**Background**

Robots in wafer tools take wafers from cassettes without knowing exactly where the centre lies or where the notch points. A builder of such tools needs a wafer pre-aligner: a compact unit in the tool's clean front end that finds centre and notch, corrects both and hands the wafer back. It needs 300 a year. This is premium equipment: repeatability and cleanliness come before price.

**Goals**

- Notched silicon wafers of 100, 125, 150 and 200 mm, single or bonded pairs up to 110 g, with no change of parts between sizes.
- Wafers may arrive up to 10 mm off centre in any direction.
- Centre within 0.05 mm and notch within 0.05°, in under 5 s.
- Only the wafer's back may be touched, and not by metal.
- A held wafer stays held when power fails.
- Round-the-clock duty at 100 wafers an hour, with one planned service a year besides wiping.

**Constraints**

- At most 360 x 265 x 330 mm high without a wafer, and 15 kg; one technician lifts it in by hand.
- Four M6 bolts on 210 x 300 mm. All lines come up through an opening in the host's table; nothing may project below the mounting face.
- The robot sets wafers down 202 mm above that face. Its fork has 72 mm between the prongs, which end 60 mm past the wafer's centre and need 15 mm of free height under the wafer.
- The host offers two 200 V servo channels for 50 W motors with encoders, 24 V at 1 A, vacuum 50 to 80 kPa below atmosphere and air at 240 kPa, both in 1/4 inch tube, and 25-pole D-sub signal lines. It provides guarding and emergency stop.
- Clean air at 20 to 30 °C; wiping with isopropanol. No particles may rise to the wafer.
- Moving parts must be secured for transport.
- The maker has a general machine shop, sheet-metal work and assembly, with suppliers for castings, mouldings, surface treatment, electronics, optics and motion parts.

**Design reasoning**

**Three corrections, two servo channels**

A wafer can be wrong in x, in y and in angle, and the host gives me two servo channels. An x-y stage under a turntable needs three. I can do without the third axis if the wafer may be put down and gripped again. The chuck turns once past an edge sensor, then turns the offset until it points along a single slide. Pins lift the wafer, the slide moves the chuck under its centre, the pins sink, and the chuck turns the notch to its angle. The pins need only two heights, so an air cylinder does that job.

The same slide solves the range of sizes. With a fixed spindle, rims at radii from 50 to 100 mm, each 10 mm off either way, would need a sensor and a beam 70 mm long. If the slide brings every rim to one line, 20 mm plus the notch is enough. I take a CCD of 2,048 pixels of 0.014 mm, 28.7 mm long, behind a 27 mm aperture. The price is stroke: 50 mm back for a 100 mm wafer and 18 mm forward for loading. The bumpers stand at -20 and +51.

**Holding and turning**

Gripping the rim would hide what I measure, so the chuck is a 32 mm vacuum disc in the middle. It is static-dissipative PEEK, turned and lapped. Its sealing land starts at 28 mm, and the islands inside lie 0.05 mm lower, so that the land alone bears the wafer. At 50 kPa the force is 0.05 x 616 mm² = 31 N; at a radius of 14.8 mm and an assumed friction of 0.25 it passes 0.11 N m. A 200 mm wafer of 53 g has 2.65e-4 kg m²; at 10,000 deg/s² it asks for 0.046 N m. I rate the unit for 0.13 kg and limit that load to 4,000 deg/s², which asks for the same torque. Grip, not the motor, sets the ramps.

A 50 W motor straight on the spindle would feel the single wafer as 66 times its rotor's 4e-6 kg m², and such a servo takes about 30. A 2GT belt from 20 to 80 teeth divides that by 16: 4 times for the wafer, 10 for the rated load. At 1,000 deg/s the motor turns at only 667 rpm.

The spindle is 304, with ground journals in two 6801 bearings 42 mm apart. A locknut clamps their inner rings on a sleeve; a wave spring preloads the outer rings, and the lower one can slide. A bought rotary union in the tail brings the vacuum up the bore, so rotation is endless.

**A slide on edge**

A flat stage under the spindle would put its ball screw about 170 mm below the wafer. I stand the slide on a wall instead, with two size 12 rails 70 mm apart and the screw between them at 85 mm. The lever falls to 117 mm, so a pitch of 0.1 mrad moves the wafer 12 µm instead of 17.

The 8 x 2 screw at 3,000 rpm gives 100 mm/s. The motor's 0.159 N m gives 2π x 0.159 x 0.9 / 0.002 = 450 N, about three times that at peak. Against a stop, the peak of 1,340 N acts 18 mm from the wall's middle: 24 N m, about 12 MPa in the 12 mm wall at its most pierced section. Against a yield of 240 MPa, strength is no issue; stiffness is. The wall's own section has 203 x 12³ / 12 = 29,000 mm⁴ against leaning, and each of two ribs has 18,000 at its foot.

**Keeping sheet metal out of the measurement**

It would be easy to hang lamp and CCD in the tower's shell, but then a hand on the cover would shift the reading. The sensor frame stands on a column and a bridge, which are bolted to the slide's wall. The tower only surrounds it, and the black throat liner hangs on the frame with 2 mm of air to the tower's front and sides.

A 0.5 mm pinhole, lit by a red LED, sits at the focus of a 50 mm lens. The CCD lies 10 mm under the wafer, so the shadow's edge is 10 x 0.5 / 50 = 0.1 mm wide, seven pixels, and the controller takes the halfway level. Over 10 K the aluminium between chuck and sensor grows 0.023 mm per 100 mm. That changes the measured radius alike all round, not the fitted centre.

**Lifting, and keeping dirt below**

A 16 mm cylinder at 240 kPa gives 48 N, less 10 N for its return spring. Three 304 pins with PEEK tips stand 28.5 and 37 mm from the axis, inside the fork's gap and under the smallest wafer. Their 15 mm stroke lifts the wafer 5.5 mm off the chuck.

All drives lie in a box under the wafer, and a fan in the base draws air down through it. The spindle's slot would be a large leak. A steel shutter travels with the spindle, and an acetal leaf on it covers the ends that the shutter can't reach.

**Making 300 sets**

A cast frame would need patterns and still want every seat milled. At 300 a year I mill the structure from 6061 plate and bar and anodise it. Seats that must agree are cut in one clamping, and spindle bracket, sensor column and sensor frame are located by dowels, one hole and one slot to a pair; the bridge lies with a step against the wall's rail side. Covers, deck and tower are 1.2 mm DC01, laser-cut, bent and nickel-plated. The tower's U is too deep for our brake, so its right wall is welded on behind the throat. The connector pan is 304, raised over a window in the base so that every connector faces down and stays above the mounting face. Spindle, sleeve, locknuts and pins are turned from stainless bar. Motors, guides, ball screw, bearings, cylinder, valves, optics and connectors are bought.

Assembly follows the modules. The wired connector pan and fan go on the base, then the complete slide, the spindle and its drive, then valves, the cable loop and the interface board. The top plate comes down on four posts with the lift already under it. Pins, sensor, deck and chuck follow; tower, covers, handles, shipping lock and the tape over the throat come last.

**Checking against the brief**

- Sizes and payload: met; the slide reaches all four rims, and 0.13 kg covers 110 g.
- 10 mm off centre: met. The aperture sees 13.5 mm either way, and a 200 mm wafer's rim stays 11.5 mm from the liner's back at its scanning place.
- 0.05 mm and 0.05°: to be tested with a reference wafer.
- 5 s: to be tested. For a 100 mm wafer I count 1.6 s of slide travel, with centring and the way back to the loading place, 0.5 s of lift and 1.0 s of turning: 3.1 s before vacuum delays, the slide's ramps and any slower pass that the CCD needs for the notch.
- Back only, no metal: met, with PEEK at chuck and pins.
- Power failure: met while the vacuum supply lasts, because the vacuum valve is open without power. Whether it outlasts the host's power is still to be asked of the buyer.
- Duty and yearly service: to be tested, above all the cable loop, whose estimated inner radius of 37 mm is close to the 36 the motor cable asks for. Its shape, and the lives of belt, guides and valves over 876,000 wafers a year, must be worked out first.
- Size: met, 325 x 238 x 296 mm over the screw heads. Mass: met, an estimated 13 kg. Lifting by hand: not shown; the two handles' middle lies 70 mm behind the base's, so the balance must be worked out.
- Bolts and connections: met, on 210 x 300 mm; the lowest connector part ends 2.7 mm above the mounting face. Underside: not shown; the fan screws' tips end only 0.2 mm above it, and their length may vary by 0.35 mm, so M3x16 must replace M3x18.
- Hand-over: met, at 202 mm, with 16.5 mm free under the wafer over the deck's screw heads; the prongs end 27 mm before the tower.
- Host supplies: met; valves, fan, sensors and controller take about 0.2 A at 24 V.
- Particles, temperature and wiping: to be tested. The fan blows out below, so the buyer must confirm that the table's opening reaches it.
- Transport: not yet met. A lock rings the chuck and so holds the slide, which is to be tested. Only a 10 N spring keeps the pins down, and the leaf is free, so the lock must hold these too.
- Price: not costed.

Some weak spots stay open. No solid stop protects a 200 mm wafer: the slide can run to +51, and only the host's own limit, the home sensor at +1 and the controller's ready signal keep the rim off the liner. The slide can pinch a finger at the slot's ends with 450 N, and three times that at peak, so the host must guard it and limit thrust. The buyer has yet to agree to both limits, on travel and on thrust. Changing the belt means unscrewing the rotary union, and the interface board's plugs face the wall, so it must come off its posts first. Wafers with a long flat are outside the brief, and at full offset a 150 mm one would leave the sensor's window.

design.py (build123d, millimetres) builds the pieces and their assembly, and ends with product, the parts list, where each made piece names the folder of its shop programs. Its other words: bodies: what moves as one, the first standing still; joins: how the copies of a body hold; joints: a tree, each at 0 in the pose drawn; after: joints that move first; loose: taken away before the rest moves; stops: copies that meet at the end of a range; couples: gears, screws, belts and cables; followers: pushed along until they touch; order: each copy with the way it comes from, and how far; show: about six seconds of the product at work; stands: false if it is held, hung or bolted down; mounted: what a wall, door or bench holds; comes_out: pulls right out; pushed: stays until it is moved on; in_place: wound, tied or threaded where it sits; carries: the load of its use; yearly: how many are made in a year; spec: the ratings, loads, sizes and flows of such a product; drives: what moves each axis; tools: tool points with their payload; unit: two parts of one bought reducer or screw; harnesses: wires and cables with their ends, holds and runs, cut to length. Part 1 of 6:

FILE: design.py
"""Wafer pre-aligner: a vacuum chuck that spins and slides, three lift pins and an optical edge sensor."""

import math
from functools import cache

from build123d import *


UP, DOWN, RIGHT, LEFT, REAR, FRONT = (0, 0, 1), (0, 0, -1), (1, 0, 0), (-1, 0, 0), (0, 1, 0), (0, -1, 0)
SIDES = (1, -1)
CORNERS = ((1, 1), (-1, 1), (-1, -1), (1, -1))


def span(size, middle=0):
    return middle - size / 2, middle + size / 2


def four(width, length, u=0, v=0):
    return [(u + a * width / 2, v + b * length / 2) for a, b in CORNERS]


def circle_of(d, count, start=0, u=0, v=0):
    turns = [math.radians(start + 360 * k / count) for k in range(count)]
    return [(u + d / 2 * math.cos(t), v + d / 2 * math.sin(t)) for t in turns]


def shifted(points, u, v):
    return [(a + u, b + v) for a, b in points]


def beside(at, way, distance):
    return tuple(a + distance * w for a, w in zip(at, way))


def on_x(x, points):
    return [(x, y, z) for y, z in points]


def on_y(y, points):
    return [(x, y, z) for x, z in points]


def on_z(z, points):
    return [(x, y, z) for x, y in points]


# ---------------------------------------------------------------- standard parts
PITCH = {2: 0.4, 2.5: 0.45, 3: 0.5, 4: 0.7, 5: 0.8}
CLEAR = {2: 2.4, 2.5: 2.9, 3: 3.4, 4: 4.5, 5: 5.5, 6: 6.6}
COUNTERBORE = {2.5: 5.5, 3: 6.5, 4: 8, 5: 10}
CAP_HEAD = {2: (3.8, 1.5), 2.5: (4.5, 2), 3: (5.5, 2.5), 4: (7, 3), 5: (8.5, 4)}  # ISO 4762: across, key
PAN_HEAD = {2.5: (5, 2.1), 3: (5.6, 2.4)}  # ISO 7045: across, high
TRUSS_HEAD = {3: (6.9, 1.9), 4: (9.4, 2.5)}  # JIS B 1111: across, high
BUTTON_HEAD = {3: (5.7, 1.65, 2)}  # ISO 7380: across, high, key
HEX_HEAD = {3: (5.5, 2)}  # ISO 4017: across flats, high
WASHER, WASHER_T = {2.5: (2.7, 5), 3: (3.2, 6), 4: (4.3, 8)}, 0.5  # ISO 7092: bore, outside
SPRING_WASHER = {2.5: (2.6, 4.6, 0.6), 3: (3.1, 5.7, 0.8), 4: (4.1, 7.1, 0.9)}  # DIN 127: bore, outside, thickness
DOWEL_D, DOWEL_L, DOWEL_DEEP, REAM_STOCK = 4, 12, 6.5, 0.2  # ISO 2338
DOWEL_SLOT_L, DOWEL_SLOT_W = DOWEL_D + 1, DOWEL_D + 0.04  # over a pair's second dowel: their distance may be 0.5 off either way
SQUEEZED = {1: 0.75, 1.5: 1.15}  # an O-ring's cord, and the depth of its gland
CLINCH = {3: (4.2, 6.3, 1.5), 4: (5.4, 7.9, 2)}  # shank, body, height
BEARING = {6801: (12, 14.9, 21, 5), 696: (6, 8.9, 15, 5)}  # bore, inner ring, outside, width
MILLED_R = 4.5  # inside corners, for a cutter of 8
GRID, BOARD_HOLE = 2.54, {2.5: 2.7, 3: 3.2}

# ---------------------------------------------------------------- base, posts, top plate
BASE_W, BASE_L, BASE_T, BASE_CORNER = 230, 320, 10, 3
HALF_W, HALF_L = BASE_W / 2, BASE_L / 2
MOUNT_HOLES = four(210, 300)  # four M6 bolts into the host
JACK_HOLES = four(220, 287) + four(197, 310)  # M5, for levelling
TOP_Z, CORNER = 165, 29
TOP_T = 5  # the covers hide its edge
UNDER_TOP = TOP_Z - TOP_T
POST_X, POST_Y, POST_W, POST_T = 97, 142, 25, 12  # bar section
POST_STEP, POST_BORE, POST_SEAT = 5, 12, 6
POST_HOLES = [(a * (POST_X + s * POST_STEP), b * (POST_Y - s * POST_STEP)) for a, b in CORNERS for s in SIDES]
POST_FACE = (HALF_W + HALF_L - CORNER - POST_X - POST_Y) / math.sqrt(2)
TOP_OPENING, TOP_OPENING_R = (80, 84, 81), 10  # width, length, middle: under the tower

# ---------------------------------------------------------------- covers
SKIN, BRACKET_T, RELIEF, GAP = 1.2, 2, 2, 0.2
BRUSHED_EDGE = 0.25  # brushing breaks the cut edges of covers and deck so far; drawn as a chamfer, on the side that a hand meets
SKIRT_Z, SKIRT_R, SIDE_SKIRT, END_SKIRT, SIDE_BROW, TUCK = 7, 2, 250, 166, 256, 7
WING_SCREW_Z, WING_NOTCH = (43, 130), (4, 1.2)  # the notch in a wing's top edge, beside the bend: wide, deep
COVER_SCREW_Z = (20.5, 152.5)
OVER_BASE, UNDER_PLATE = COVER_SCREW_Z[0] - BASE_T, UNDER_TOP - COVER_SCREW_Z[1]
REAR_SCREW_X = 50
ANGLE_FOOT, ANGLE_LEG, ANGLE_HOLE, ANGLE_END = 15, OVER_BASE + UNDER_PLATE, 9, 8  # angles and blocks behind the covers
ANGLE_X, ANGLE_Y = HALF_W - ANGLE_HOLE, HALF_L - ANGLE_HOLE
RIGHT_RAIL_Y, LEFT_RAIL_Y = (-60, 60), (60, 110)

# ---------------------------------------------------------------- chuck, pins, deck
CHUCK_Y, CHUCK_D, CHUCK_TOP, CHUCK_H = -64.5, 32, 202, 18
CHUCK_LAND, CHUCK_ISLAND, CHUCK_GROOVE, CHUCK_CHANNEL = 28, 20, 0.5, 3  # for the back of a SEMI M1 wafer, 100 to 200
CHUCK_EDGE, ISLAND_R = 0.4, 2.5
ISLAND_SINK = 0.05  # the outer land alone bears the wafer, at a friction radius of 14.8
CHUCK_SCREW_ANGLE, CHUCK_SCREW_SEAT, CHUCK_SCREW_SINK = 55, 3, 6
CHUCK_SCREWS = circle_of(11, 2, CHUCK_SCREW_ANGLE)
SLIDE_RANGE, LIFT_STROKE = (-20, 51), 15  # the slide from bumper to bumper
MID_STROKE_Y = CHUCK_Y + sum(SLIDE_RANGE) / 2
SLOT_W, SLOT_Y = 37, (-101, 1.5)  # in the deck
TOP_SLOT_W, TOP_SLOT_L, TOP_SLOT_R = 35, 104, 5.5  # in the top plate, 2 clear of the housing at the slide's solid stops
PINS = [(-28, CHUCK_Y + 24.5), (-28, CHUCK_Y - 24.5), (28.5, CHUCK_Y)]
PIN_D, PIN_R, PIN_HOLE, PIN_TOP = 8, 2, 12, 192.5
TIP_D, TIP_RIM, TIP_PROUD = 3, 0.5, 1.5
TIP_STEM, TIP_DEEP, TIP_PRESS = 2, 5, 0.05
TIP_ROOT, TIP_GROOVE, TIP_GROOVES = 1.7, 0.8, (-1.6, -3.2)  # they part the stem into three rings
DECK_X, DECK_Y, DECK_TOP, DECK_R, CHEEK_TOP = (-66, 114.9), (-108, 4.8), 183, 1, 181
DECK_SCREW_X, DECK_SCREW_Y = (-58.5, 107), (-98.5, -5)
DECK_SCREWS = [(x, y) for x in DECK_SCREW_X for y in DECK_SCREW_Y]
DECK_FEET = {"front": (-27, -100), "left": (-58, -32.5), "right": (107, -32.5), "rear": (88, -3)}
TAB_W, TAB_REACH, FRONT_FOOT = 10, 13, (14, 12)
NUT_TAB_REACH, NUT_PAD = 16, 14  # room round an M4 clinch nut

# ---------------------------------------------------------------- tower
TOWER_W, TOWER_Y, TOWER_TOP = 132, 5, 294
TOWER_L, TOWER_H = HALF_L - TOWER_Y, TOWER_TOP - TOP_Z
THROAT_Z, THROAT_Y, LINER_T = (198.5, 219), 49, 1
LINER_BACK = 57  # deeper than the cut in the side walls, which a round wafer never nears: the slide's stopping room behind the rim
LINER_GAP = 2  # to the tower's front and sides; the screwed joints and bends between the two add up to 1.7 at worst
FOOT_EDGE, FOOT_Y, FOOT_TOE, LID_FLANGE = 80.5, (14, 158), 5, 14
TOWER_FEET = [(s * 73, y) for s in SIDES for y in (26, 88, 150)]
LID_FRONT_SCREW, LID_SIDE_SCREW = (49, 13), (58, 103.5)
LID_SCREWS = [(s * x, y) for s in SIDES for x, y in (LID_FRONT_SCREW, LID_SIDE_SCREW)]
BACK_LUG_Z, BACK_LUG_Y = 215, (131, 152)
BACK_FLANGE_Z, BACK_FLANGE_REACH = (6, 106), 35
SIDE_SEAM = THROAT_Y  # the whole U is too deep for the brake: the right wall is butt-welded on here and dressed flush
BACK_SCREWS = [(s * 55, 286) for s in SIDES]
TAPE_Z, TAPE_END, TAPE_T = (187, 228), 56, 0.1  # cut square at both ends
GLASS_W, GLASS_Y, GLASS_T = 58, (9, 55), 1  # over the CCD; it laps the light slit by 5.5 or more

# ---------------------------------------------------------------- handles and shipping lock
HANDLE_Y, HANDLE_W, HANDLE_H, HANDLE_T, HANDLE_FOOT, HANDLE_CORNER = 70, 120, 102, 2.5, 20, 5
HANDLE_R, HANDLE_WINDOW_W, HANDLE_WINDOW_Z, HANDLE_WINDOW_R = 7, 100, (47, 88.5), 1.5
GRIP_W, GRIP_R, GRIP_Z = 92, 5, (82, 91)  # an open hem: width, outside radius, underside and lip
HANDLE_HOLE_IN, HANDLE_HOLE_PITCH = 11.5, 44
HANDLE_SCREWS = four(BASE_W - 2 * HANDLE_HOLE_IN, HANDLE_HOLE_PITCH, 0, HANDLE_Y)
LOCK_W, LOCK_T, LOCK_H, LOCK_BORE, LOCK_SPLIT = 46, 2.5, 23.5, 32.6, 5
LOCK_TOE, LOCK_WEB, LOCK_TAIL = -75.5, -51, 31  # from the chuck's axis
LOCK_CORNER, KEEPER_R = 2.5, 1.5
LOCK_FEET = [(s * 12, LOCK_TOE + 5) for s in SIDES]
LINK_X, LINK_W, LINK_L, LINK_T, LINK_R, LINK_PITCH = 19.5, 6, 24, 2, 0.5, 17
LINK_SCREWS = four(2 * LINK_X, LINK_PITCH)

# ---------------------------------------------------------------- connector pan and fan
PAN_AT, PAN_WINDOW, PAN_WINDOW_R, PAN_DEPTH = (-27.5, 97.5), (125, 70), 6, 12
PAN_W, PAN_FLANGES, PAN_TOE, DSUB_CUTOUT = 67, 89, 2, (42, 11.4)
PAN_SCREWS = four(109, 80, *PAN_AT)
PANEL_Z = BASE_T + PAN_DEPTH
PANEL_BACK = PANEL_Z + SKIN
DSUB_PLUG_AT, DSUB_SOCKET_AT, DSUB_PITCH = (-3, 101.5), (-3, 119.5), 47.04  # IEC 60807, shell size B
JACK_POSTS = [(x + s * DSUB_PITCH / 2, y) for x, y in (DSUB_PLUG_AT, DSUB_SOCKET_AT) for s in SIDES]
DSUB_PLUG, DSUB_SOCKET, DSUB_BODY = (39.9, 9.3), (38.4, 7.9), (42, 10.8)  # outsides of the two shells, and of the part behind the flange
DSUB_FRONT, DSUB_DEEP, DSUB_WALL, DSUB_NUT = 6, 8, 0.4, 4.5
DSUB_CONTACTS = [(2.77 * (k - 6), -1.42) for k in range(13)] + [(2.77 * (k - 5.5), 1.42) for k in range(12)]
ROUND_AT, ROUND_D, ROUND_PITCH = (-60, 87.5), 30, 29
ROUND_FLANGE_T, ROUND_DEEP, ROUND_FLOOR, ROUND_COLLAR_D, ROUND_COLLAR_H = 4, 12, -3, 32, 3
ROUND_CONTACTS = [(4.5 * (k - (count - 1) / 2), 4 * row) for row, count in enumerate((2, 4, 4, 4, 2), -2) for k in range(count)]
SIGNAL_PIN, MOTOR_PIN = (1, 5.5), (1.6, 8)  # pin contacts, sizes 20 and 16: across, free length
CONTACT_SEAT, CONTACT_COLLAR = 5, 0.8  # the insert holds each by a collar
SIGNAL_CUP, MOTOR_CUP = (1.6, 1.1, 2.5), (2.4, 1.7, 3.5)  # their solder cups: outside, bore, height
VACUUM_AT, AIR_AT, BULKHEAD_D, SUPPLY_TUBE = (-52, 119), (-73.5, 119), 14, 6.35  # push-in, for 1/4 inch tube
BULKHEAD_BACK, BULKHEAD_NOSE, BULKHEAD_THREAD, BULKHEAD_KEY, BULKHEAD_NUT_T = 14, -12, -6.5, 17, 4
JACK_POST, TERMINAL_POST, TERMINAL_TAPPED, TERMINAL_TAIL = (DSUB_FRONT - SKIN, 5), (8, 12), 7, 8  # posts: height, stud; the jack posts end level with the shells
TAIL_SLEEVE, TAIL_TAB = 2, (2.8, 0.8)  # each tail ends in a quick-connect tab, IEC 61210
SUPPLY_AT, SUPPLY_POLES, SUPPLY_MOUNTS, SUPPLY_BODY = (11.5, 84.5), (-4, 4), (-12.5, 12.5), 9
EARTH_AT, EARTH_POLES, EARTH_MOUNTS, EARTH_BODY, EARTH_H = (-22.5, 84.5), (-9.5, 0, 9.5), (-4.75, 4.75), 12, 18.5
FAN_AT, FAN_W, FAN_T, FAN_PITCH, FAN_OPENING, GUARD_T = (-29.5, 24.5), 40, 10, 32, 39, 1.6
FAN_SEAT, FAN_POCKET = 5, FAN_W + 2
FAN_Z, GUARD_WIRE, GUARD_RINGS, GUARD_LEGS, GUARD_EYE = FAN_SEAT + GUARD_T, 1, (21, 31), 4.5, 6.5
FAN_SCREWS = four(FAN_PITCH, FAN_PITCH, *FAN_AT)

# ---------------------------------------------------------------- slide
STAGE_SCREWS = [(10, -91), (-35.5, -91), (-29.5, -59), (-29.5, -11)]
STAGE_T, STAGE_LEFT, STAGE_NECK, STAGE_EAR_W = 8, -66, 42, 18
STAGE_Z = BASE_T + STAGE_T
WALL_X, WALL_T, WALL_TOP = 50, 12, 134
WALL_MID, WALL_FOOT_SUNK = WALL_X + WALL_T / 2, 5.2
WALL_FEET, WALL_DOWELS = [(WALL_MID, y) for y in (-115, -57, 1, 59)], [(WALL_MID, y) for y in (-100, 44)]
WALL_BACK, RIB_Y, RIB_T, RIB_FOOT, RIB_H, M4_SUNK = WALL_X + WALL_T, (-87, 46), 8, 30, 96, 4.5
RIB_TOE, RIB_TOE_H, RIB_SCREW_Z = 20, 14, (70, 100)
RIB_FEET, RIB_SCREWS = [(WALL_BACK + RIB_TOE, y) for y in RIB_Y], [(y, z) for y in RIB_Y for z in RIB_SCREW_Z]
RAIL_W, RAIL_H, RAIL_PITCH, RAIL_SEAT, RAIL_SINK = 12, 8, 25, 3.5, 1  # miniature guide, size 12
GUIDE_W, GUIDE_L, GUIDE_H, GUIDE_PITCH, GUIDE_SKIRT, GUIDE_TAPPED = 27, 45.4, 13, 20, 3, 4
RACE_W, RACE_Z, GUIDE_PLAY, RAIL_SLOT = 2, 5.5, 0.1, RAIL_W + 0.1
RAIL_X, RAIL_L, RAIL_Y, RAIL_SPREAD = WALL_X + RAIL_SINK, 120, MID_STROKE_Y, 70
SCREW_X, SCREW_Z, SCREW_D, LEAD = RAIL_X - GUIDE_H, 85, 8, 2
RAIL_Z = span(RAIL_SPREAD, SCREW_Z)
CARRIAGE_L, CARRIAGE_H, CARRIAGE_T, BELLY_T, BELLY_H, GUIDE_GRIP = 64, 100, 16, 11, 34, 7
NUT_D, NUT_L, NUT_FLANGE_D, NUT_FLATS, NUT_FLANGE_T, NUT_SEAT = 18, 23, 31, 20, 5, 18
NUT_BORE = NUT_D + 0.5  # the nut centres itself on the screw before its flange is tightened
SCREW_THREAD, SCREW_TAIL = (11, 18.5), 29.5  # from the shoulder of the fixed end
SCREW_RELIEF = (4.8, 2)  # DIN 76: root, width; it reaches 1 under the bearings, so that the locknut clamps a pair that is 0.5 narrow
FLOAT_JOURNAL, CIRCLIP_GROOVE, CIRCLIP_T = 8, (5.7, 0.8), 0.7  # DIN 471, for a shaft of 6
NUT_SCREWS = circle_of(25, 2, 60) + circle_of(25, 2, 120)
BUMPER_D, BUMPER_H, BUMPER_STUD, BUMPER_AT = 8, 4, 6, [(-5, s * 21.5) for s in SIDES]
BUMPER_SEAT, OVERRUN = 10.5, 1.5  # the bumpers stand so far out of their seats; then the carriage lands on the screw block itself
BLOCK_W, BLOCK_T, BLOCK_H, BLOCK_PITCH, BLOCK_PASSAGE = 24, 12, 56, 40, 12
BEARING_NIP = 0.6  # the fixed pair stands so far out of its seat, so that the retainer clamps it even if it is 0.5 narrow
BLOCK_LIP = BLOCK_T + BEARING_NIP - 2 * BEARING[696][3]
FRONT_BLOCK_Y = CHUCK_Y + SLIDE_RANGE[0] - CARRIAGE_L / 2 - OVERRUN
REAR_BLOCK_Y = CHUCK_Y + SLIDE_RANGE[1] + CARRIAGE_L / 2 + OVERRUN
BLOCK_SCREWS = [(y, z) for y in (FRONT_BLOCK_Y - BLOCK_T / 2, REAR_BLOCK_Y + BLOCK_T / 2) for z in span(BLOCK_PITCH, SCREW_Z)]
RETAINER_W, RETAINER_H, RETAINER_T, RETAINER_R, RETAINER_SCREWS = 23, 33, 3, 3, [(0, s * 12) for s in SIDES]
FIXED_Y, FLOAT_Y = REAR_BLOCK_Y + BLOCK_LIP, FRONT_BLOCK_Y - BLOCK_LIP - 1  # the ball screw's two shoulders
RETAINER_Y = REAR_BLOCK_Y + BLOCK_T + BEARING_NIP
MOTOR_W, MOTOR_L, MOTOR_FLANGE_T, MOTOR_PILOT, SHAFT_D, SHAFT_L, FLAT = 40, 56.5, 5, 30, 8, 25, 0.5
MOTOR_SCREWS = circle_of(46, 2, 45)
SLIDE_MOTOR_SCREWS = [(-z, x) for x, z in MOTOR_SCREWS]  # its sockets lie underneath, over the connector pan
ENCODER_L, SOCKET_X, SOCKET_BOX = 19, -25, (10, 16, 13)
# a motor's two sockets open sideways: the plug, how far behind the flange, and the cavity across, deep and along the shaft
MOTOR_SOCKETS = {"power": ("Micro-Fit 2x2", -15, (7.1, 6, 7.1)), "encoder": ("JST GH 7", -47, (4.4, 3, 10.2))}
COUPLING_D, COUPLING_L, COUPLING_GRIP, COUPLING_SCREW, TAIL_D = 19, 24, 10, 4, 5
COUPLING_OFF = SHAFT_L - COUPLING_GRIP
SLIDE_MOTOR_Y, MOTOR_PLATE_T, MOTOR_PLATE_H, MOTOR_PLATE_EDGE = REAR_BLOCK_Y + 61, 8, 68, -23
WALL_Y = (FRONT_BLOCK_Y - BLOCK_T, SLIDE_MOTOR_Y - MOTOR_PLATE_T)
MOTOR_PLATE_SCREWS = [(WALL_MID, z) for z in span(54, SCREW_Z)]
HOOD_W, HOOD_L, HOOD_H, HOOD_PITCH, HOOD_FEET, HOOD_R = 36, 30, 24, 52, 60, 2
HOOD_Y = WALL_Y[1] - 2 - HOOD_L / 2
HOOD_SCREWS = [(HOOD_Y, z) for z in span(HOOD_PITCH, SCREW_Z)]
FLAG_T, FLAG_FOOT, FLAG_BLADE, FLAG_Y, FLAG_SCREWS = 1, 12.5, 10, (-6, 26), [(-8, y) for y in (0, 20)]
LIMIT_AT, FLAG_ADJUST = 1, 2  # the slide's place when the flag leaves the beam; the flag's slots shift it so far either way
HOME_X, HOME_Y, HOME_PITCH, HOME_FOOT = 36, CHUCK_Y + FLAG_Y[0] + LIMIT_AT, 19, 3
HOME_SCREWS = [(x, HOME_Y) for x in span(HOME_PITCH, HOME_X)]

# ---------------------------------------------------------------- spindle
BRACKET_Z, HOUSING_Z = 111, 134
BRACKET_W, BRACKET_L, EAR_T = 2 * (SCREW_X - CARRIAGE_T), 46, 8
EAR_Y, EAR_Z = 27, span(14, (BRACKET_Z + HOUSING_Z) / 2)
EAR_SCREWS, EAR_DOWELS = [(s * EAR_Y, z) for s in SIDES for z in EAR_Z], [(s * EAR_Y, sum(EAR_Z) / 2) for s in SIDES]
HOUSING_D, HOUSING_H, HOUSING_BORE = 26, 46, 18
HOUSING_W, HOUSING_FOOT_H, HOUSING_SCREWS, HOUSING_SINK = 33, 27, four(24, 24), (6, 3.5)  # its square foot passes up through the top plate's slot
BEARING_Z = (-3, 39)  # from the housing's seat
UPPER_SEAT, LOWER_SEAT, SEAT_LIMIT = BEARING[6801][2], BEARING[6801][2] + 0.02, 0.01  # bores for the 6801s, and their limit either way: the lower ring is always free to slide
SLEEVE_BORE, SLEEVE_Z = 12.2, (BEARING_Z[0] + BEARING[6801][3], BEARING_Z[1])
WAVE_SPRING, WAVES, WAVE_ROOM, WAVE_BITE = (17, 20.6, 0.25), 3, 1.5, 0.15  # bore, outside, strip; it is drawn a little into both seats
HEAD_D, HEAD_TOP, SPINDLE_BORE, SPINDLE_BORE_END, SPINDLE_TIP = 20, 192, 4.5, 6, -42
SPINDLE_THREAD, SPINDLE_RELIEF, SPINDLE_TAIL, SPINDLE_FLAT = (-10, -4), 1.5, 10, 9
SPINDLE_NUT, SCREW_NUT = (12, 1, 6), (6, 0.75, 8.5)  # locknuts: thread, pitch, height
SPINDLE_COLLAR = 14.5
SPINDLE_NUT_BODY, SCREW_NUT_BODY = (SPINDLE_COLLAR, 19, 17), (8.5, 12, 10)  # nose, outside, flats
GRUB_L, GRUB_IN = 3, 2.5  # their set screws, and how far these lie from the nut's back
SWIVEL_W, SWIVEL_Z, SWIVEL_OUTLET_Z, SWIVEL_REACH = 12, (-26, -4.5), -20, 18  # the rotary union's body, from the spindle's tip
CHUCK_RING = (16, 1.5)  # O-ring: bore, cord

# ---------------------------------------------------------------- spin drive
# 4 to 1: the rotor, 4e-6 kg m2, feels a 200 wafer as 4 times its own inertia and the rated load as 10 times; such a servo takes 30
MOTOR_TEETH, SPINDLE_TEETH = 20, 80
SPIN_RATIO = SPINDLE_TEETH / MOTOR_TEETH
BELT_PITCH, BELT_W, BELT_T, BELT_CORD, TOOTH_W, TOOTH_DEEP = 2, 6, 0.5, 0.25, 1.1, 0.75  # profile 2GT; the cord lies so far over a pulley's tips
BELT_L, BELT_CENTRES, BELT_ANGLE = 200, 46, 98
PULLEY_Z, PULLEY_HUB_D, PULLEY_HUB_H, PULLEY_W, PULLEY_FLANGE_T = 93, 20, 8, 7, 1
BELT_Z = PULLEY_Z + PULLEY_HUB_H + PULLEY_W / 2
PULLEY_ROOM, PULLEY_ROOM_Z = 5.5, (PULLEY_Z, 110.5)  # the carriage's groove for the large pulley; under the teeth it takes the belt upright, on its way on
SPIN_MOTOR_Z, SPIN_MOTOR_AT = 84, circle_of(2 * BELT_CENTRES, 1, BELT_ANGLE)[0]  # from the spindle's axis
SPIN_MOTOR_SCREWS = shifted([(-y, x) for x, y in MOTOR_SCREWS], *SPIN_MOTOR_AT)  # its sockets lie in front and open to the left
SHELF_T, SHELF_EDGE, SHELF_Y, SHELF_LEG, SHELF_R = 3, -30, (-29, 69), 41, 3
SHELF_SCREWS, SHELF_SLOT_W, BELT_TAKE_UP, SHELF_STUD = [(s * 20, 50) for s in SIDES], 4.2, 2.5, (-18, 10)

# ---------------------------------------------------------------- slot shutter
SHUTTER_W, SHUTTER_L, SHUTTER_R, SHUTTER_POST_H, SHUTTER_STUD, SHUTTER_POSTS = 44, 145, 5, 24, 6, [(0, s * 20) for s in SIDES]
SHUTTER_Z = HOUSING_Z + SHUTTER_POST_H
# the leaf goes with the shutter for one part of the stroke and slips on it for the rest; wherever it stands, it laps both ends of the slot
LEAF_W, LEAF_T, LEAF_RIDE, LEAF_SLIP, LEAF_LAP, TRACK_W = 41.5, 2, 28, 47, 2.5, 42
LEAF_L = TOP_SLOT_L + LEAF_RIDE + 2 * LEAF_LAP
LEAF_WINDOW = 2 * SHUTTER_POSTS[0][1] + BUTTON_HEAD[3][0] + LEAF_SLIP

# ---------------------------------------------------------------- pin lift, below its six screws
LIFT_SCREWS = [(x, y) for x in (-105, -80) for y in (-92, -67, -42)]
LIFT_BACK, LIFT_FACE, LIFT_EDGE, LIFT_Y, LIFT_BOTTOM, LIFT_FLANGE_T = -111, -100, -74, (-103, -35), 58, 7
LIFT_RAIL_X, LIFT_RAIL_Y, LIFT_RAIL_Z, LIFT_RAIL_L, LIFT_GUIDE_Z = LIFT_FACE - RAIL_SINK, -52, 112, 70, 104
SLIDER_X, SLIDER_Y, SLIDER_T, SLIDER_NOSE, LUG_Z = LIFT_RAIL_X + GUIDE_H, (-14, 24), 7, 30, (126, 131)
SLIDER_TAIL, SLIDER_LIP, LUG_END = 15, 4, 7
CYLINDER_AT, CYLINDER_SIZE, CYLINDER_BORE = (-81, -86, 60), (20, 32, 52), 16
CYLINDER_SCREWS, CYLINDER_PORT_Z = [(s * 12, 44) for s in SIDES], 5
PISTON_Z, ROD_D, CYLINDER_TAPPED = (10, 22), 6, 5
ROD_THREAD = (LUG_Z[0] - 5 - CYLINDER_AT[2], LUG_Z[1] + 4 - CYLINDER_AT[2])
REED_ENDS, REED_W, REED_T, REED_SCREWS = (-3, 19), 6, 4, [(-5, 8), (5, 8 + LIFT_STROKE)]
YOKE_Z, YOKE_T, YOKE_R, YOKE_GAP, YOKE_ARM, YOKE_BAR_Y, YOKE_EDGE = 136, 6, 4, 46, 11, (13, 27), -72
YOKE_SCREWS, YOKE_SEAT, YOKE_TIP, YOKE_HEEL = [(-65, LIFT_RAIL_Y + s * 8) for s in SIDES], 2.7, 6, -42
YOKE_DOWELS = [(YOKE_SCREWS[0][0], LIFT_RAIL_Y + y) for y in (0, 19)]
PIN_STUD, PIN_NECK = 4, 3
PIN_L, PIN_RELIEF, PIN_KEY, PIN_FLATS = PIN_TOP - TIP_PROUD - YOKE_Z - YOKE_T, 1.5, 7, (26, 32)
LIFT_PAD_X, LIFT_PAD_TOP = CYLINDER_AT[0] - CYLINDER_SIZE[0] / 2, 114

# ---------------------------------------------------------------- edge sensor and boards
WAFER_D, WAFER_OFFSET = 200, 12  # SEMI M1, the largest that the throat takes; how far off centre it may be laid down
SENSOR_Y = CHUCK_Y + WAFER_D / 2
# Where the slide stands to put each size's rim on the sensor. It goes no further back with that size: loading and centring lie in front.
SCAN_AT, LOAD_AT = {d: (WAFER_D - d) / 2 for d in (WAFER_D, 150, 125, 100)}, -18
BRIDGE_T, BRIDGE_STEP, BRIDGE_Y, BRIDGE_SUNK = 12, 2, (30, 100), 6
BRIDGE_SCREWS = [(WALL_MID, y) for y in (37, 51, 65)]
FRAME_Z, FRAME_W, FRAME_FOOT_T = WALL_TOP + BRIDGE_T, 48, 10
FRAME_NOSE, SPINE_Y, LOWER_ARM_Z, UPPER_ARM_Z = 11, (62, 80), (189, 197), (220.5, 232)
FRAME_SCREWS, FRAME_DOWELS = [(s * 16, 91) for s in SIDES], [(s * 18, sum(SPINE_Y) / 2) for s in SIDES]
COLUMN_H, COLUMN_GRIP, COLUMN_SCREWS = LOWER_ARM_Z[0] - FRAME_Z, 22, [(s * 8, sum(SPINE_Y) / 2) for s in SIDES]
COLUMN_DOWELS = [(s * 19, SPINE_Y[0] + 5) for s in SIDES]
SLIT_W, SLIT_L, BAFFLE_W, LINER_SCREWS = 6, 28, 2, [(s * 19, 212) for s in SIDES]
LENS_D, LENS_EDGE, APERTURE, HOLDER_D, HOLDER_H, HOLDER_LIP, HOLDER_CONE = 30, 2, 27, 34, 8, 2, 1
LENS_RING, LENS_TOP = (APERTURE, 1.5), UPPER_ARM_Z[1] - HOLDER_H + HOLDER_LIP + HOLDER_CONE + LENS_EDGE
TUBE_D, TUBE_H, TUBE_FLANGE_T, TUBE_CAP_T, LAMP_HOLE, TUBE_SCREWS = 33, 49, 4, 6, 12, circle_of(41, 4, 45)
LED_OFFSET, LED_SCREWS = 0.5, [(s * 10, 0) for s in SIDES]  # the lamp stands off the lens's axis, across the sensing line
LENS_RISE, BACK_FOCUS = 4.8, 45.5  # crown glass, focal length 50
PINHOLE_D, PINHOLE_Z = 0.5, LENS_TOP + BACK_FOCUS
STOP_FLANGE_D, STOP_FLANGE_T, STOP_BORE, STOP_DEEP, STOP_RECESS = 28, 3, 6, 7.6, (11, 2)  # the recess clears the board's solder joints
LED_Z = UPPER_ARM_Z[1] + TUBE_H + STOP_FLANGE_T
BOARD_T, CCD_SIZE, CCD_SPACER, CCD_SCREWS = 1.6, (10, 41.6, 6), 3, four(34, 36)
CCD_POCKET, CCD_ROOM, CCD_POCKET_R, CCD_BOARD_SIZE, LED_BOARD_SIZE = 4, 3, 2.5, (44, 48), (28, 22)
CCD_PINS = [(s * 2 * GRID, k * GRID) for s in SIDES for k in range(-5, 6)]  # DIP-22, rows 0.4 inch apart
CARRIER_Z, CARRIER_SCREWS, STANDOFF_H = 230, [(s * 14, z) for s in SIDES for z in (207, 225)], 10
CARRIER_W, CARRIER_H, CARRIER_R, CONTROLLER_SIZE, CONTROLLER_SCREWS = 110, 102, 4, (104, 96), four(96, 88)
BOARD_POSTS, BOARD_POST_W, BOARD_POST_H, BOARD_POST_BORE, BOARD_POST_SEAT = [(97.5, -31), (97.5, 110)], 12, 122, 10, 5
INTERFACE_Z = (42, 87, 132)
INTERFACE_X = BOARD_POSTS[0][0] + BOARD_POST_W / 2
INTERFACE_SCREWS = [(y, z) for _, y in BOARD_POSTS for z in INTERFACE_Z]
INTERFACE_AT = ((BOARD_POSTS[0][1] + BOARD_POSTS[1][1]) / 2, INTERFACE_Z[1])
# where the cables plug in: y, z on the interface board; x, z on the controller board; x, y from the optical axis
INTERFACE_PLUGS = {"supply": (93, 46), "signals": (93, 68), "vacuum switch": (93, 90), "controller": (93, 104.5), "air valve": (93, 119), "vacuum valve": (93, 128.5),
                   "fan": (-14, 46), "home": (-14, 57), "pins down": (-14, 74), "pins up": (-14, 84)}
SWITCH_PLUGS = ("pins down", "pins up", "vacuum switch")  # JST PH, the others XH: a bare contact's lead fits no header that carries 24 V
CONTROLLER_PLUGS = {"interface": (30, 194), "CCD": (-30, 194), "lamp": (30, 268)}
CCD_PLUG, LAMP_PLUG = (-12, 0), (0, 4)

# ---------------------------------------------------------------- valves
VALVE_BRACKET_X, VALVE_BRACKET_FOOT, VALVE_SHELF, VALVE_FEET = (-81, -9), 17, 24, [(x, 150) for x in (-16, -66)]
MANIFOLD_X, MANIFOLD_Y, MANIFOLD_Z, MANIFOLD_H = (-82.5, -42), (100, 152), 80, 25
STATIONS, PORT_Y, PORT_PITCH, OUTLET_Z, PASSAGE = (VACUUM_AT[0], AIR_AT[0]), VACUUM_AT[1], 7.5, 90, 2.5
MANIFOLD_SCREWS, MANIFOLD_GRIP = [(x, 145) for x in STATIONS], 8
VALVE_W, VALVE_H, VALVE_PITCH, VALVE_FOOT, VALVE_BORE, PORT_RING = 15, 34, 28, 8, 3, (3.5, 1)
VALVE_PORTS, SIDE_PORT_Z = [(x, PORT_Y + k * PORT_PITCH) for x in STATIONS for k in (-1, 0, 1)], 95
VALVE_SCREWS = [(x, y) for x in STATIONS for y in span(VALVE_PITCH, PORT_Y)]
STUD_L, FITTING_L, FILTER_L, THROTTLE_L, SWITCH_L = 4, 16, 35, 28, 28
PORT_TAPPED = STUD_L + 1.2
NEEDLES = (10, 19)  # along the throttle
VALVE_SOCKET = (5.5, 6.2, 4.5)  # for a JST PA 2, in the coil's top
LINE_TUBE, TUBE_IN = 4, 10  # the tubes from the valves on; how deep a tube is pushed into its fitting

# ---------------------------------------------------------------- what holds the wiring
SENSOR_PORT, FAN_PORT = (-28, 27), (28, 27)  # leads pass the wall here: the fan's and the lift's behind the end of the home flag's travel
WALL_PORT_D, BUSH_BORE, BUSH_FLANGE = 14, 12, 17  # a JST XH 3 passes the bush
LOOP_D = {"vacuum": LINE_TUBE, "earth": 2.6, "power": 4.8, "encoder": 4.3}  # the lines to the carriage, from left to right
LOOP_X = {"vacuum": -9, "earth": -3.5, "power": 2, "encoder": 8.5}
GROOVE_D, CLAMP_NIP = {name: math.ceil(d) for name, d in LOOP_D.items()}, 0.4  # a clamp's two halves squeeze each line so much in the middle
GROOVE_R = 40  # and open toward both faces on the loop's own radius, so that no line bends over an edge
GROOVE_FLOORS = {name: (LOOP_X[name], 0, (CLAMP_NIP - d) / 2) for name, d in LOOP_D.items()}
CLAMP_L, CLAMP_W, CLAMP_H, CLAMP_SCREWS = 36, 12, 5, [(s * 14.5, 0) for s in SIDES]
CLAMP_X, CLAMP_Y, ARM_CLAMP_Y = -46, -48, -6  # the moving clamp's place is taken from the spindle's axis
ARM_TOP, ARM_W, ARM_LEG, ARM_NOSE, ARM_NOSE_W, ARM_SCREWS = 112, 30, 19, 20, 18, [(s * 6, 125) for s in SIDES]
CLAMPS = {"fixed": (CLAMP_X, CLAMP_Y, STAGE_Z + CLAMP_H), "moving": (CLAMP_X, CHUCK_Y + ARM_CLAMP_Y, ARM_TOP + CLAMP_H)}  # the middle of each parting face
EARTH_STUD, BASE_STUD, TOP_STUD, STAGE_STUD = (52, 32), (-62, 28), (22, 138), (CLAMP_X + LOOP_X["earth"], -8)  # y, z on the wall; x, y on the plates
LUG_T, LUG_L, LUG_AXIS = 0.8, 15, 2.3
# Each lug, clip and tie mount: its screw's place, the way that face looks, and the way the wires run.
EARTH_LUGS = {
    "wall": ((WALL_X, *EARTH_STUD), LEFT, REAR),
    "base": ((*BASE_STUD, BASE_T), UP, REAR),
    "top": ((*TOP_STUD, TOP_Z), UP, FRONT),
    "shelf": ((SHELF_STUD[0], CHUCK_Y + SHELF_STUD[1], SPIN_MOTOR_Z), DOWN, LEFT),
    "stage": ((*STAGE_STUD, STAGE_Z), UP, FRONT),
}
CLIP_EYE, CLIP_REACH, CLIP_T = 3.2, 9, 1
CLIP_AXIS = CLIP_T + CLIP_EYE / 2
FAN_LEAD, HOME_LEAD = (FAN_AT[0] + FAN_W / 2, 30, BASE_T + CLIP_AXIS), (HOME_X + 5, HOME_Y + 3.5, STAGE_Z + CLIP_AXIS)  # where these two units' own leads leave them
CLIPS = {
    "fan": ((20, FAN_LEAD[1] + CLIP_REACH, BASE_T), UP, RIGHT),
    "left trunk": ((-60, 12, BASE_T), UP, RIGHT),
    "middle trunk": ((0, 12, BASE_T), UP, RIGHT),
    "right trunk": ((22, 13, BASE_T), UP, LEFT),
    "home": ((HOME_LEAD[0] - CLIP_REACH, -52, STAGE_Z), UP, REAR),
}
MOUNT_L, MOUNT_W, MOUNT_H, MOUNT_TOP, MOUNT_FLOOR, MOUNT_ROOF, MOUNT_WELL, MOUNT_TAPPED = 14, 9.5, 6.5, 9, 1.5, 1.2, 6, 6.5
TIE_SLOT_L, TIE_SLOT_W, TIE_PITCH = 4, 2.4, 7  # for ties 2.5 wide
UNDER_BRIDGE = WALL_TOP - BRIDGE_STEP
TIE_MOUNTS = {
    "trunk": ((-88, -20, BASE_T), UP, REAR),
    "home": ((76, -44, STAGE_Z), UP, FRONT),
    "fan": ((78, 14, STAGE_Z), UP, FRONT),
    "supply": ((52, 87, STAGE_Z), UP, RIGHT),
    "signals": ((52, 107, STAGE_Z), UP, RIGHT),
    "wall": ((WALL_BACK, 10, 65), RIGHT, UP),
    "reeds": ((-99, -82, LIFT_BOTTOM), DOWN, REAR),
    "valves": ((-4, 92, UNDER_BRIDGE), DOWN, RIGHT),
    "manifold": ((42, 92, UNDER_BRIDGE), DOWN, RIGHT),
    "earth": ((6, BRIDGE_Y[1], (UNDER_BRIDGE + FRAME_Z) / 2), REAR, UP),
    "link": ((CONTROLLER_PLUGS["interface"][0], BRIDGE_Y[1], (UNDER_BRIDGE + FRAME_Z) / 2), REAR, UP),
    "CCD": ((-FRAME_W / 2, sum(SPINE_Y) / 2, 172), LEFT, REAR),
}

# The tie bracket reaches over the connector pan and takes the motor cables' pull off the solder cups.
TIE_LEG_X, TIE_FOOT_Y, TIE_SHELF_Y, TIE_SHELF_Z, TONGUE_X, TONGUE_END = (-92, -68), (28, 46), (51, 65), 46, (-46, -35), 102
TIE_BRACKET_SCREWS = [(x, TIE_FOOT_Y[0] + 6) for x in span(12, sum(TIE_LEG_X) / 2)]
BRACKET_TIES = {"spin power": ((-62, sum(TIE_SHELF_Y) / 2), REAR), "slide power": ((sum(TONGUE_X) / 2, 93.5), LEFT), "spin encoder": ((sum(TONGUE_X) / 2, 76), REAR)}
LAMP_TIE, LAMP_TONGUE = (CONTROLLER_PLUGS["lamp"][0], 69, CARRIER_Z + CARRIER_H / 2), 17  # on a tongue at the board carrier's top edge


def screws_of(table, *names):
    return [table[name][0] for name in names]


# ================================================================ features, used inside BuildPart
def seat(at, out, x_dir=None):
    """The place of a part whose own z axis points along out."""
    return Plane(origin=at, z_dir=out, x_dir=x_dir).location


def block(x, y, z, mode=Mode.ADD):
    with Locations((min(x), min(y), min(z))):
        Box(abs(x[1] - x[0]), abs(y[1] - y[0]), abs(z[1] - z[0]), align=Align.MIN, mode=mode)


def pocket(x, y, z):
    block(x, y, z, Mode.SUBTRACT)


def boss(points, along, d, length, mode=Mode.ADD):
    with Locations(*[seat(p, along) for p in points]):
        Cylinder(d / 2, length, align=(Align.CENTER, Align.CENTER, Align.MIN), mode=mode)


def bore(points, along, d, depth):
    """Through holes, or flat-bottomed ones."""
    boss(points, along, d, depth, Mode.SUBTRACT)


def drill(points, along, d, depth):
    """Blind holes that end in the drill's point."""
    bore(points, along, d, depth)
    with Locations(*[seat(Vector(p) + Vector(along) * depth, along) for p in points]):
        Cone(d / 2, 0, 0.3 * d, align=(Align.CENTER, Align.CENTER, Align.MIN), mode=Mode.SUBTRACT)


def tap(points, along, d, depth):
    """Blind tapped holes: the core hole runs three pitches past the thread."""
    drill(points, along, d - PITCH[d], depth + 3 * PITCH[d])
    bore(points, along, d, depth)


def ream(points, along, d, depth):
    """Blind reamed holes: the drill runs on past the reamer."""
    drill(points, along, d - REAM_STOCK, depth + 1)
    bore(points, along, d, depth)


def dowel_slot(pair, along, depth):
    """A slot for the second of two dowels. It points at the first, which sets the place, and so sets only the angle."""
    first, second = map(Vector, pair)
    with BuildSketch(Plane(origin=second, x_dir=second - first, z_dir=along)) as section:
        SlotOverall(DOWEL_SLOT_L, DOWEL_SLOT_W)
    extrude(section.sketch, amount=depth, dir=along, mode=Mode.SUBTRACT)


def dowel_seats(pair, along):
    """A blind reamed hole and a slot, in the piece that goes on to two dowels."""
    ream(pair[:1], along, DOWEL_D, DOWEL_DEEP)
    dowel_slot(pair, along, DOWEL_DEEP)


def counterbore(points, along, screw, depth, through, d=None):
    bore(points, along, CLEAR[screw], through)
    bore(points, along, d or COUNTERBORE[screw], depth)


def prism(section, axis, limits, mode=Mode.ADD):
    """Extrudes a section between two coordinates. It is drawn in y, z for "X"; x, z for "Y"; x, y for "Z"."""
    low, high = sorted(limits)
    plane = {"X": Plane.YZ.offset(low), "Y": Plane.XZ.offset(-high), "Z": Plane.XY.offset(low)}[axis]
    extrude(plane * section, amount=high - low, dir=plane.z_dir, mode=mode)


def outline(points, radius=0):
    with BuildSketch() as section:
        Polygon(*points, align=None)
        if radius:
            fillet(section.vertices(), radius)
    return section.sketch


def rectangle(u, v, radius=0, corner=0):
    with BuildSketch() as section:
        with Locations((sum(u) / 2, sum(v) / 2)):
            Rectangle(abs(u[1] - u[0]), abs(v[1] - v[0]))
        if radius:
            fillet(section.vertices(), radius)
        if corner:
            chamfer(section.vertices(), corner)
    return section.sketch


def hexagon(across_flats):
    with BuildSketch() as section:
        RegularPolygon(across_flats / 2, 6, major_radius=False)
    return section.sketch


def turned(profile, mode=Mode.ADD):
    """Revolves a closed profile of (diameter, z) about the z axis."""
    revolve(Plane.XZ * outline([(d / 2, z) for d, z in profile]), Axis.Z, mode=mode)


def dome(d, z, rise):
    """A spherical cap on a circle of d at height z."""
    radius = (d * d / 4 + rise * rise) / (2 * rise)
    with BuildSketch(Plane.XZ) as section:
        with BuildLine():
            Polyline((0, z + rise), (0, z), (d / 2, z))
            RadiusArc((0, z + rise), (d / 2, z), radius)
        make_face()
    revolve(section.sketch, Axis.Z)


def folded(points, t):
    """The section of a sheet whose middle runs through points; every bend has an inside radius of t."""
    points = [Vector(p) for p in points]
    ways = [(b - a).normalized() for a, b in zip(points, points[1:])]
    with BuildSketch() as section:
        with BuildLine():
            ends = []
            for side in SIDES:
                offs = [Vector(-w.Y, w.X) * (side * t / 2) for w in ways]
                here = start = points[0] + offs[0]
                for corner, a, b, off_a, off_b in zip(points[1:], ways, ways[1:], offs, offs[1:]):
                    back = 1.5 * t * math.tan(math.radians(a.get_angle(b)) / 2)
                    Line(here, corner - a * back + off_a)
                    here = corner + b * back + off_b
                    TangentArc(corner - a * back + off_a, here, tangent=a)
                Line(here, points[-1] + offs[-1])
                ends.append((start, points[-1] + offs[-1]))
            for a, b in zip(*ends):
                Line(a, b)
        make_face()
    return section.sketch


def tab(at, toward_edge, along, width=TAB_W, reach=TAB_REACH, pad=0, t=SKIN):
    """A tab bent square from the edge of a cover's wall, between two reliefs. at: where the middles of wall and tab cross; pad: its width past the bend."""
    plane = Plane(origin=at, x_dir=along, z_dir=Vector(along).cross(Vector(toward_edge)))
    root = 2 * t  # the reliefs reach half a thickness past the bend
    extrude(plane * rectangle(span(t), span(2 * root)), amount=width / 2 + RELIEF, both=True, mode=Mode.SUBTRACT)
    extrude(plane * folded([(0, -root), (0, 0), (reach, 0)], t), amount=width / 2, both=True)
    if pad:
        extrude(plane * rectangle((root + t, reach), span(t)), amount=pad / 2, both=True)


def tie_slots(at, out, along, open_sides=False):
    """A bridge for a cable tie in a bracket's face, under wires that run along: between two slots, or two notches in a tongue's edges."""
    inner = (TIE_PITCH - TIE_SLOT_W) / 2
    outer = inner + (TAB_W if open_sides else TIE_SLOT_W)
    for s in SIDES:
        slot = rectangle(span(TIE_SLOT_L), (s * inner, s * outer), radius=1)
        extrude(Plane(origin=at, x_dir=along, z_dir=out) * slot, amount=-BRACKET_T, dir=out, mode=Mode.SUBTRACT)


def tube_socket(mouth, along, tube=LINE_TUBE):
    bore([mouth], along, tube + 0.05, TUBE_IN)


def brushed(outside):
    """Breaks the rim of the sheet's skin that looks this way, over its bends too. Screw holes lie under their heads and stay as cut."""
    skin, rim = [max((f for f in faces() if f.normal_at().dot(Vector(outside)) > 0.999), key=lambda f: f.area)], []
    for face in skin:
        for edge in face.edges():
            other = next(f for f in faces() if f != face and edge in f.edges())
            if other.normal_at(edge @ 0.5).dot(face.normal_at(edge @ 0.5)) < 0.999:
                rim.append(edge)
            elif other not in skin:
                skin.append(other)
    chamfer([edge for edge in rim if not edge.is_closed or edge.radius > CLEAR[4]], BRUSHED_EDGE)


def rail_holes(length, middle=0):
    count = int(length // RAIL_PITCH) + 1
    return [middle + RAIL_PITCH * (k - (count - 1) / 2) for k in range(count)]


RAIL_SCREWS = [(y, z) for z in RAIL_Z for y in rail_holes(RAIL_L, RAIL_Y)]
LIFT_RAIL_SCREWS = [(LIFT_RAIL_Y, z) for z in rail_holes(LIFT_RAIL_L, LIFT_RAIL_Z)]
GUIDE_SCREWS = [p for z in span(RAIL_SPREAD) for p in four(GUIDE_PITCH, GUIDE_PITCH, 0, z)]
COVER_RAIL_SCREWS = [(ANGLE_X, y) for y in RIGHT_RAIL_Y] + [(-ANGLE_X, y) for y in LEFT_RAIL_Y]
TOP_BLOCK_SCREWS = [(s * ANGLE_X, 0) for s in SIDES] + [(s * REAR_SCREW_X, ANGLE_Y) for s in SIDES]
BASE_BLOCK_SCREW = (REAR_SCREW_X, ANGLE_Y)


# ================================================================ frame and covers
def make_base_plate():
    with BuildPart() as plate:
        prism(rectangle(span(BASE_W), span(BASE_L), corner=BASE_CORNER), "Z", (0, BASE_T))
        prism(rectangle(span(PAN_WINDOW[0], PAN_AT[0]), span(PAN_WINDOW[1], PAN_AT[1]), radius=PAN_WINDOW_R), "Z", (0, BASE_T), Mode.SUBTRACT)
        bore(on_z(0, [FAN_AT]), UP, FAN_OPENING, BASE_T)
        prism(rectangle(span(FAN_POCKET, FAN_AT[0]), span(FAN_POCKET, FAN_AT[1]), radius=MILLED_R), "Z", (FAN_SEAT, BASE_T), Mode.SUBTRACT)
        bore(on_z(0, MOUNT_HOLES), UP, CLEAR[6], BASE_T)
        bore(on_z(0, JACK_HOLES), UP, 5, BASE_T)
        bore(on_z(0, STAGE_SCREWS + PAN_SCREWS + VALVE_FEET + COVER_RAIL_SCREWS), UP, 4, BASE_T)
        bore(on_z(0, FAN_SCREWS), UP, 3, BASE_T)
        counterbore(on_z(0, POST_HOLES), UP, 5, POST_SEAT, BASE_T, d=POST_BORE)
        counterbore(on_z(0, BOARD_POSTS), UP, 4, BOARD_POST_SEAT, BASE_T, d=BOARD_POST_BORE)
        holders = screws_of(CLIPS, "fan", "left trunk", "middle trunk", "right trunk") + screws_of(TIE_MOUNTS, "trunk")
        tap(on_z(BASE_T, [BASE_BLOCK_SCREW, *TIE_BRACKET_SCREWS]) + holders, DOWN, 3, MOUNT_TAPPED)  # for the rear cover's block and what holds the wiring
        tap(on_z(BASE_T, [BASE_STUD]), DOWN, 4, 5)  # earth stud
    return plate.part


def make_corner_post():
    """Origin between its two end screws; +x faces the cover's wing."""
    height = UNDER_TOP - BASE_T
    ends = [(0, s * POST_STEP * math.sqrt(2)) for s in SIDES]
    with BuildPart() as post:
        block((POST_FACE - POST_T, POST_FACE), span(POST_W), (0, height))
        tap(on_z(0, ends), UP, 5, 14)
        tap(on_z(height, ends), DOWN, 4, 8)
        bore([(POST_FACE, 0, z - BASE_T) for z in WING_SCREW_Z], LEFT, 4, POST_T)
    return post.part


def make_top_plate():
    """Ties the four posts together, and carries the lift, the handles, the deck and the tower."""
    width, length, middle = TOP_OPENING
    with BuildPart() as plate:
        prism(rectangle(span(BASE_W - 2 * GAP), span(BASE_L - 2 * GAP), corner=CORNER), "Z", (0, TOP_T))
        prism(rectangle(span(width), span(length, middle), radius=TOP_OPENING_R), "Z", (0, TOP_T), Mode.SUBTRACT)
        prism(rectangle(span(TOP_SLOT_W), span(TOP_SLOT_L, MID_STROKE_Y), radius=TOP_SLOT_R), "Z", (0, TOP_T), Mode.SUBTRACT)
        prism(rectangle(span(TRACK_W), span(LEAF_L + LEAF_RIDE, MID_STROKE_Y), radius=TOP_SLOT_R), "Z", (0, LEAF_T), Mode.SUBTRACT)  # the shutter leaf's track
        bore(on_z(0, PINS), UP, PIN_HOLE, TOP_T)
        bore(on_z(0, POST_HOLES + LIFT_SCREWS), UP, CLEAR[4], TOP_T)
        bore(on_z(0, HANDLE_SCREWS + shifted(LOCK_FEET, 0, CHUCK_Y)), UP, 4, TOP_T)
        bore(on_z(0, TOWER_FEET + TOP_BLOCK_SCREWS + list(DECK_FEET.values())), UP, 3, TOP_T)
        bore(on_z(0, [TOP_STUD]), UP, 4, TOP_T)  # earth stud, under the tower
    return plate.part


def end_cover(screws):
    """Origin on the floor, in the middle of its inner face; the outside is -y. Its wings lie on the posts."""
    knee = HALF_W - CORNER + SKIN / 2 * math.tan(math.radians(22.5))
    path = [(-knee - CORNER, CORNER - SKIN / 2), (-knee, -SKIN / 2), (knee, -SKIN / 2), (knee + CORNER, CORNER - SKIN / 2)]
    with BuildPart() as cover:
        prism(folded(path, SKIN), "Z", (BASE_T + GAP, TOP_Z))
        prism(rectangle(span(END_SKIRT), (SKIRT_Z, 2 * BASE_T), radius=SKIRT_R), "Y", (-SKIN, 0))
        for s in SIDES:
            bore([(s * POST_X, HALF_L - POST_Y, z) for z in WING_SCREW_Z], (s, -1, 0), CLEAR[4], 2 * POST_FACE)
            with Locations(seat((s * knee, -SKIN / 2, TOP_Z), UP, (s, 1, 0)) * Pos(SKIN, 0)):
                Box(WING_NOTCH[0], 2 * SKIN, WING_NOTCH[1], align=(Align.MIN, Align.CENTER, Align.MAX), mode=Mode.SUBTRACT)
        if screws:
            bore(on_y(0, screws), FRONT, CLEAR[4], SKIN)
        brushed(FRONT)
    return cover.part


def make_front_cover():
    return end_cover([])


def make_rear_cover():
    return end_cover([(s * REAR_SCREW_X, z) for s in SIDES for z in COVER_SCREW_Z])


def side_cover(side):
    """Origin on the floor, in the middle of its inner face. Its ends tuck under the end covers' wings."""
    knee = HALF_L - CORNER - SKIN / 2 * (1 + math.sqrt(2))
    x, tuck = side * SKIN / 2, TUCK / math.sqrt(2)
    path = [(x - side * tuck, -knee - tuck), (x, -knee), (x, knee), (x - side * tuck, knee + tuck)]
    sheet = (0, side * SKIN)
    with BuildPart() as cover:
        prism(folded(path, SKIN), "Z", (BASE_T + GAP, UNDER_TOP - GAP))
        prism(rectangle(span(SIDE_SKIRT), (SKIRT_Z, 2 * BASE_T), radius=SKIRT_R), "X", sheet)
        block(sheet, span(SIDE_BROW), (UNDER_TOP - GAP, TOP_Z))
        if side > 0:  # a cheek rises beside the deck
            prism(rectangle((DECK_Y[0] + SKIN, DECK_Y[1] - SKIN), (COVER_SCREW_Z[1], CHEEK_TOP), radius=DECK_R), "X", sheet)
        bore([(0, 0, z) for z in COVER_SCREW_Z], (side, 0, 0), CLEAR[4], SKIN)
        brushed((side, 0, 0))
    return cover.part


def make_left_cover():
    return side_cover(-1)


def make_right_cover():
    return side_cover(1)


def cover_angle(side, length, feet):
    """An angle behind a cover, with a clinch nut for the cover's screw. Origin on its heel, under that screw."""
    x = -side * BRACKET_T / 2
    prism(folded([(-side * ANGLE_FOOT, BRACKET_T / 2), (x, BRACKET_T / 2), (x, ANGLE_LEG)], BRACKET_T), "Y", length)
    bore([(-side * ANGLE_HOLE, y, 0) for y in feet], UP, CLEAR[4], BRACKET_T)
    bore([(0, 0, OVER_BASE)], (-side, 0, 0), CLINCH[4][0], BRACKET_T)
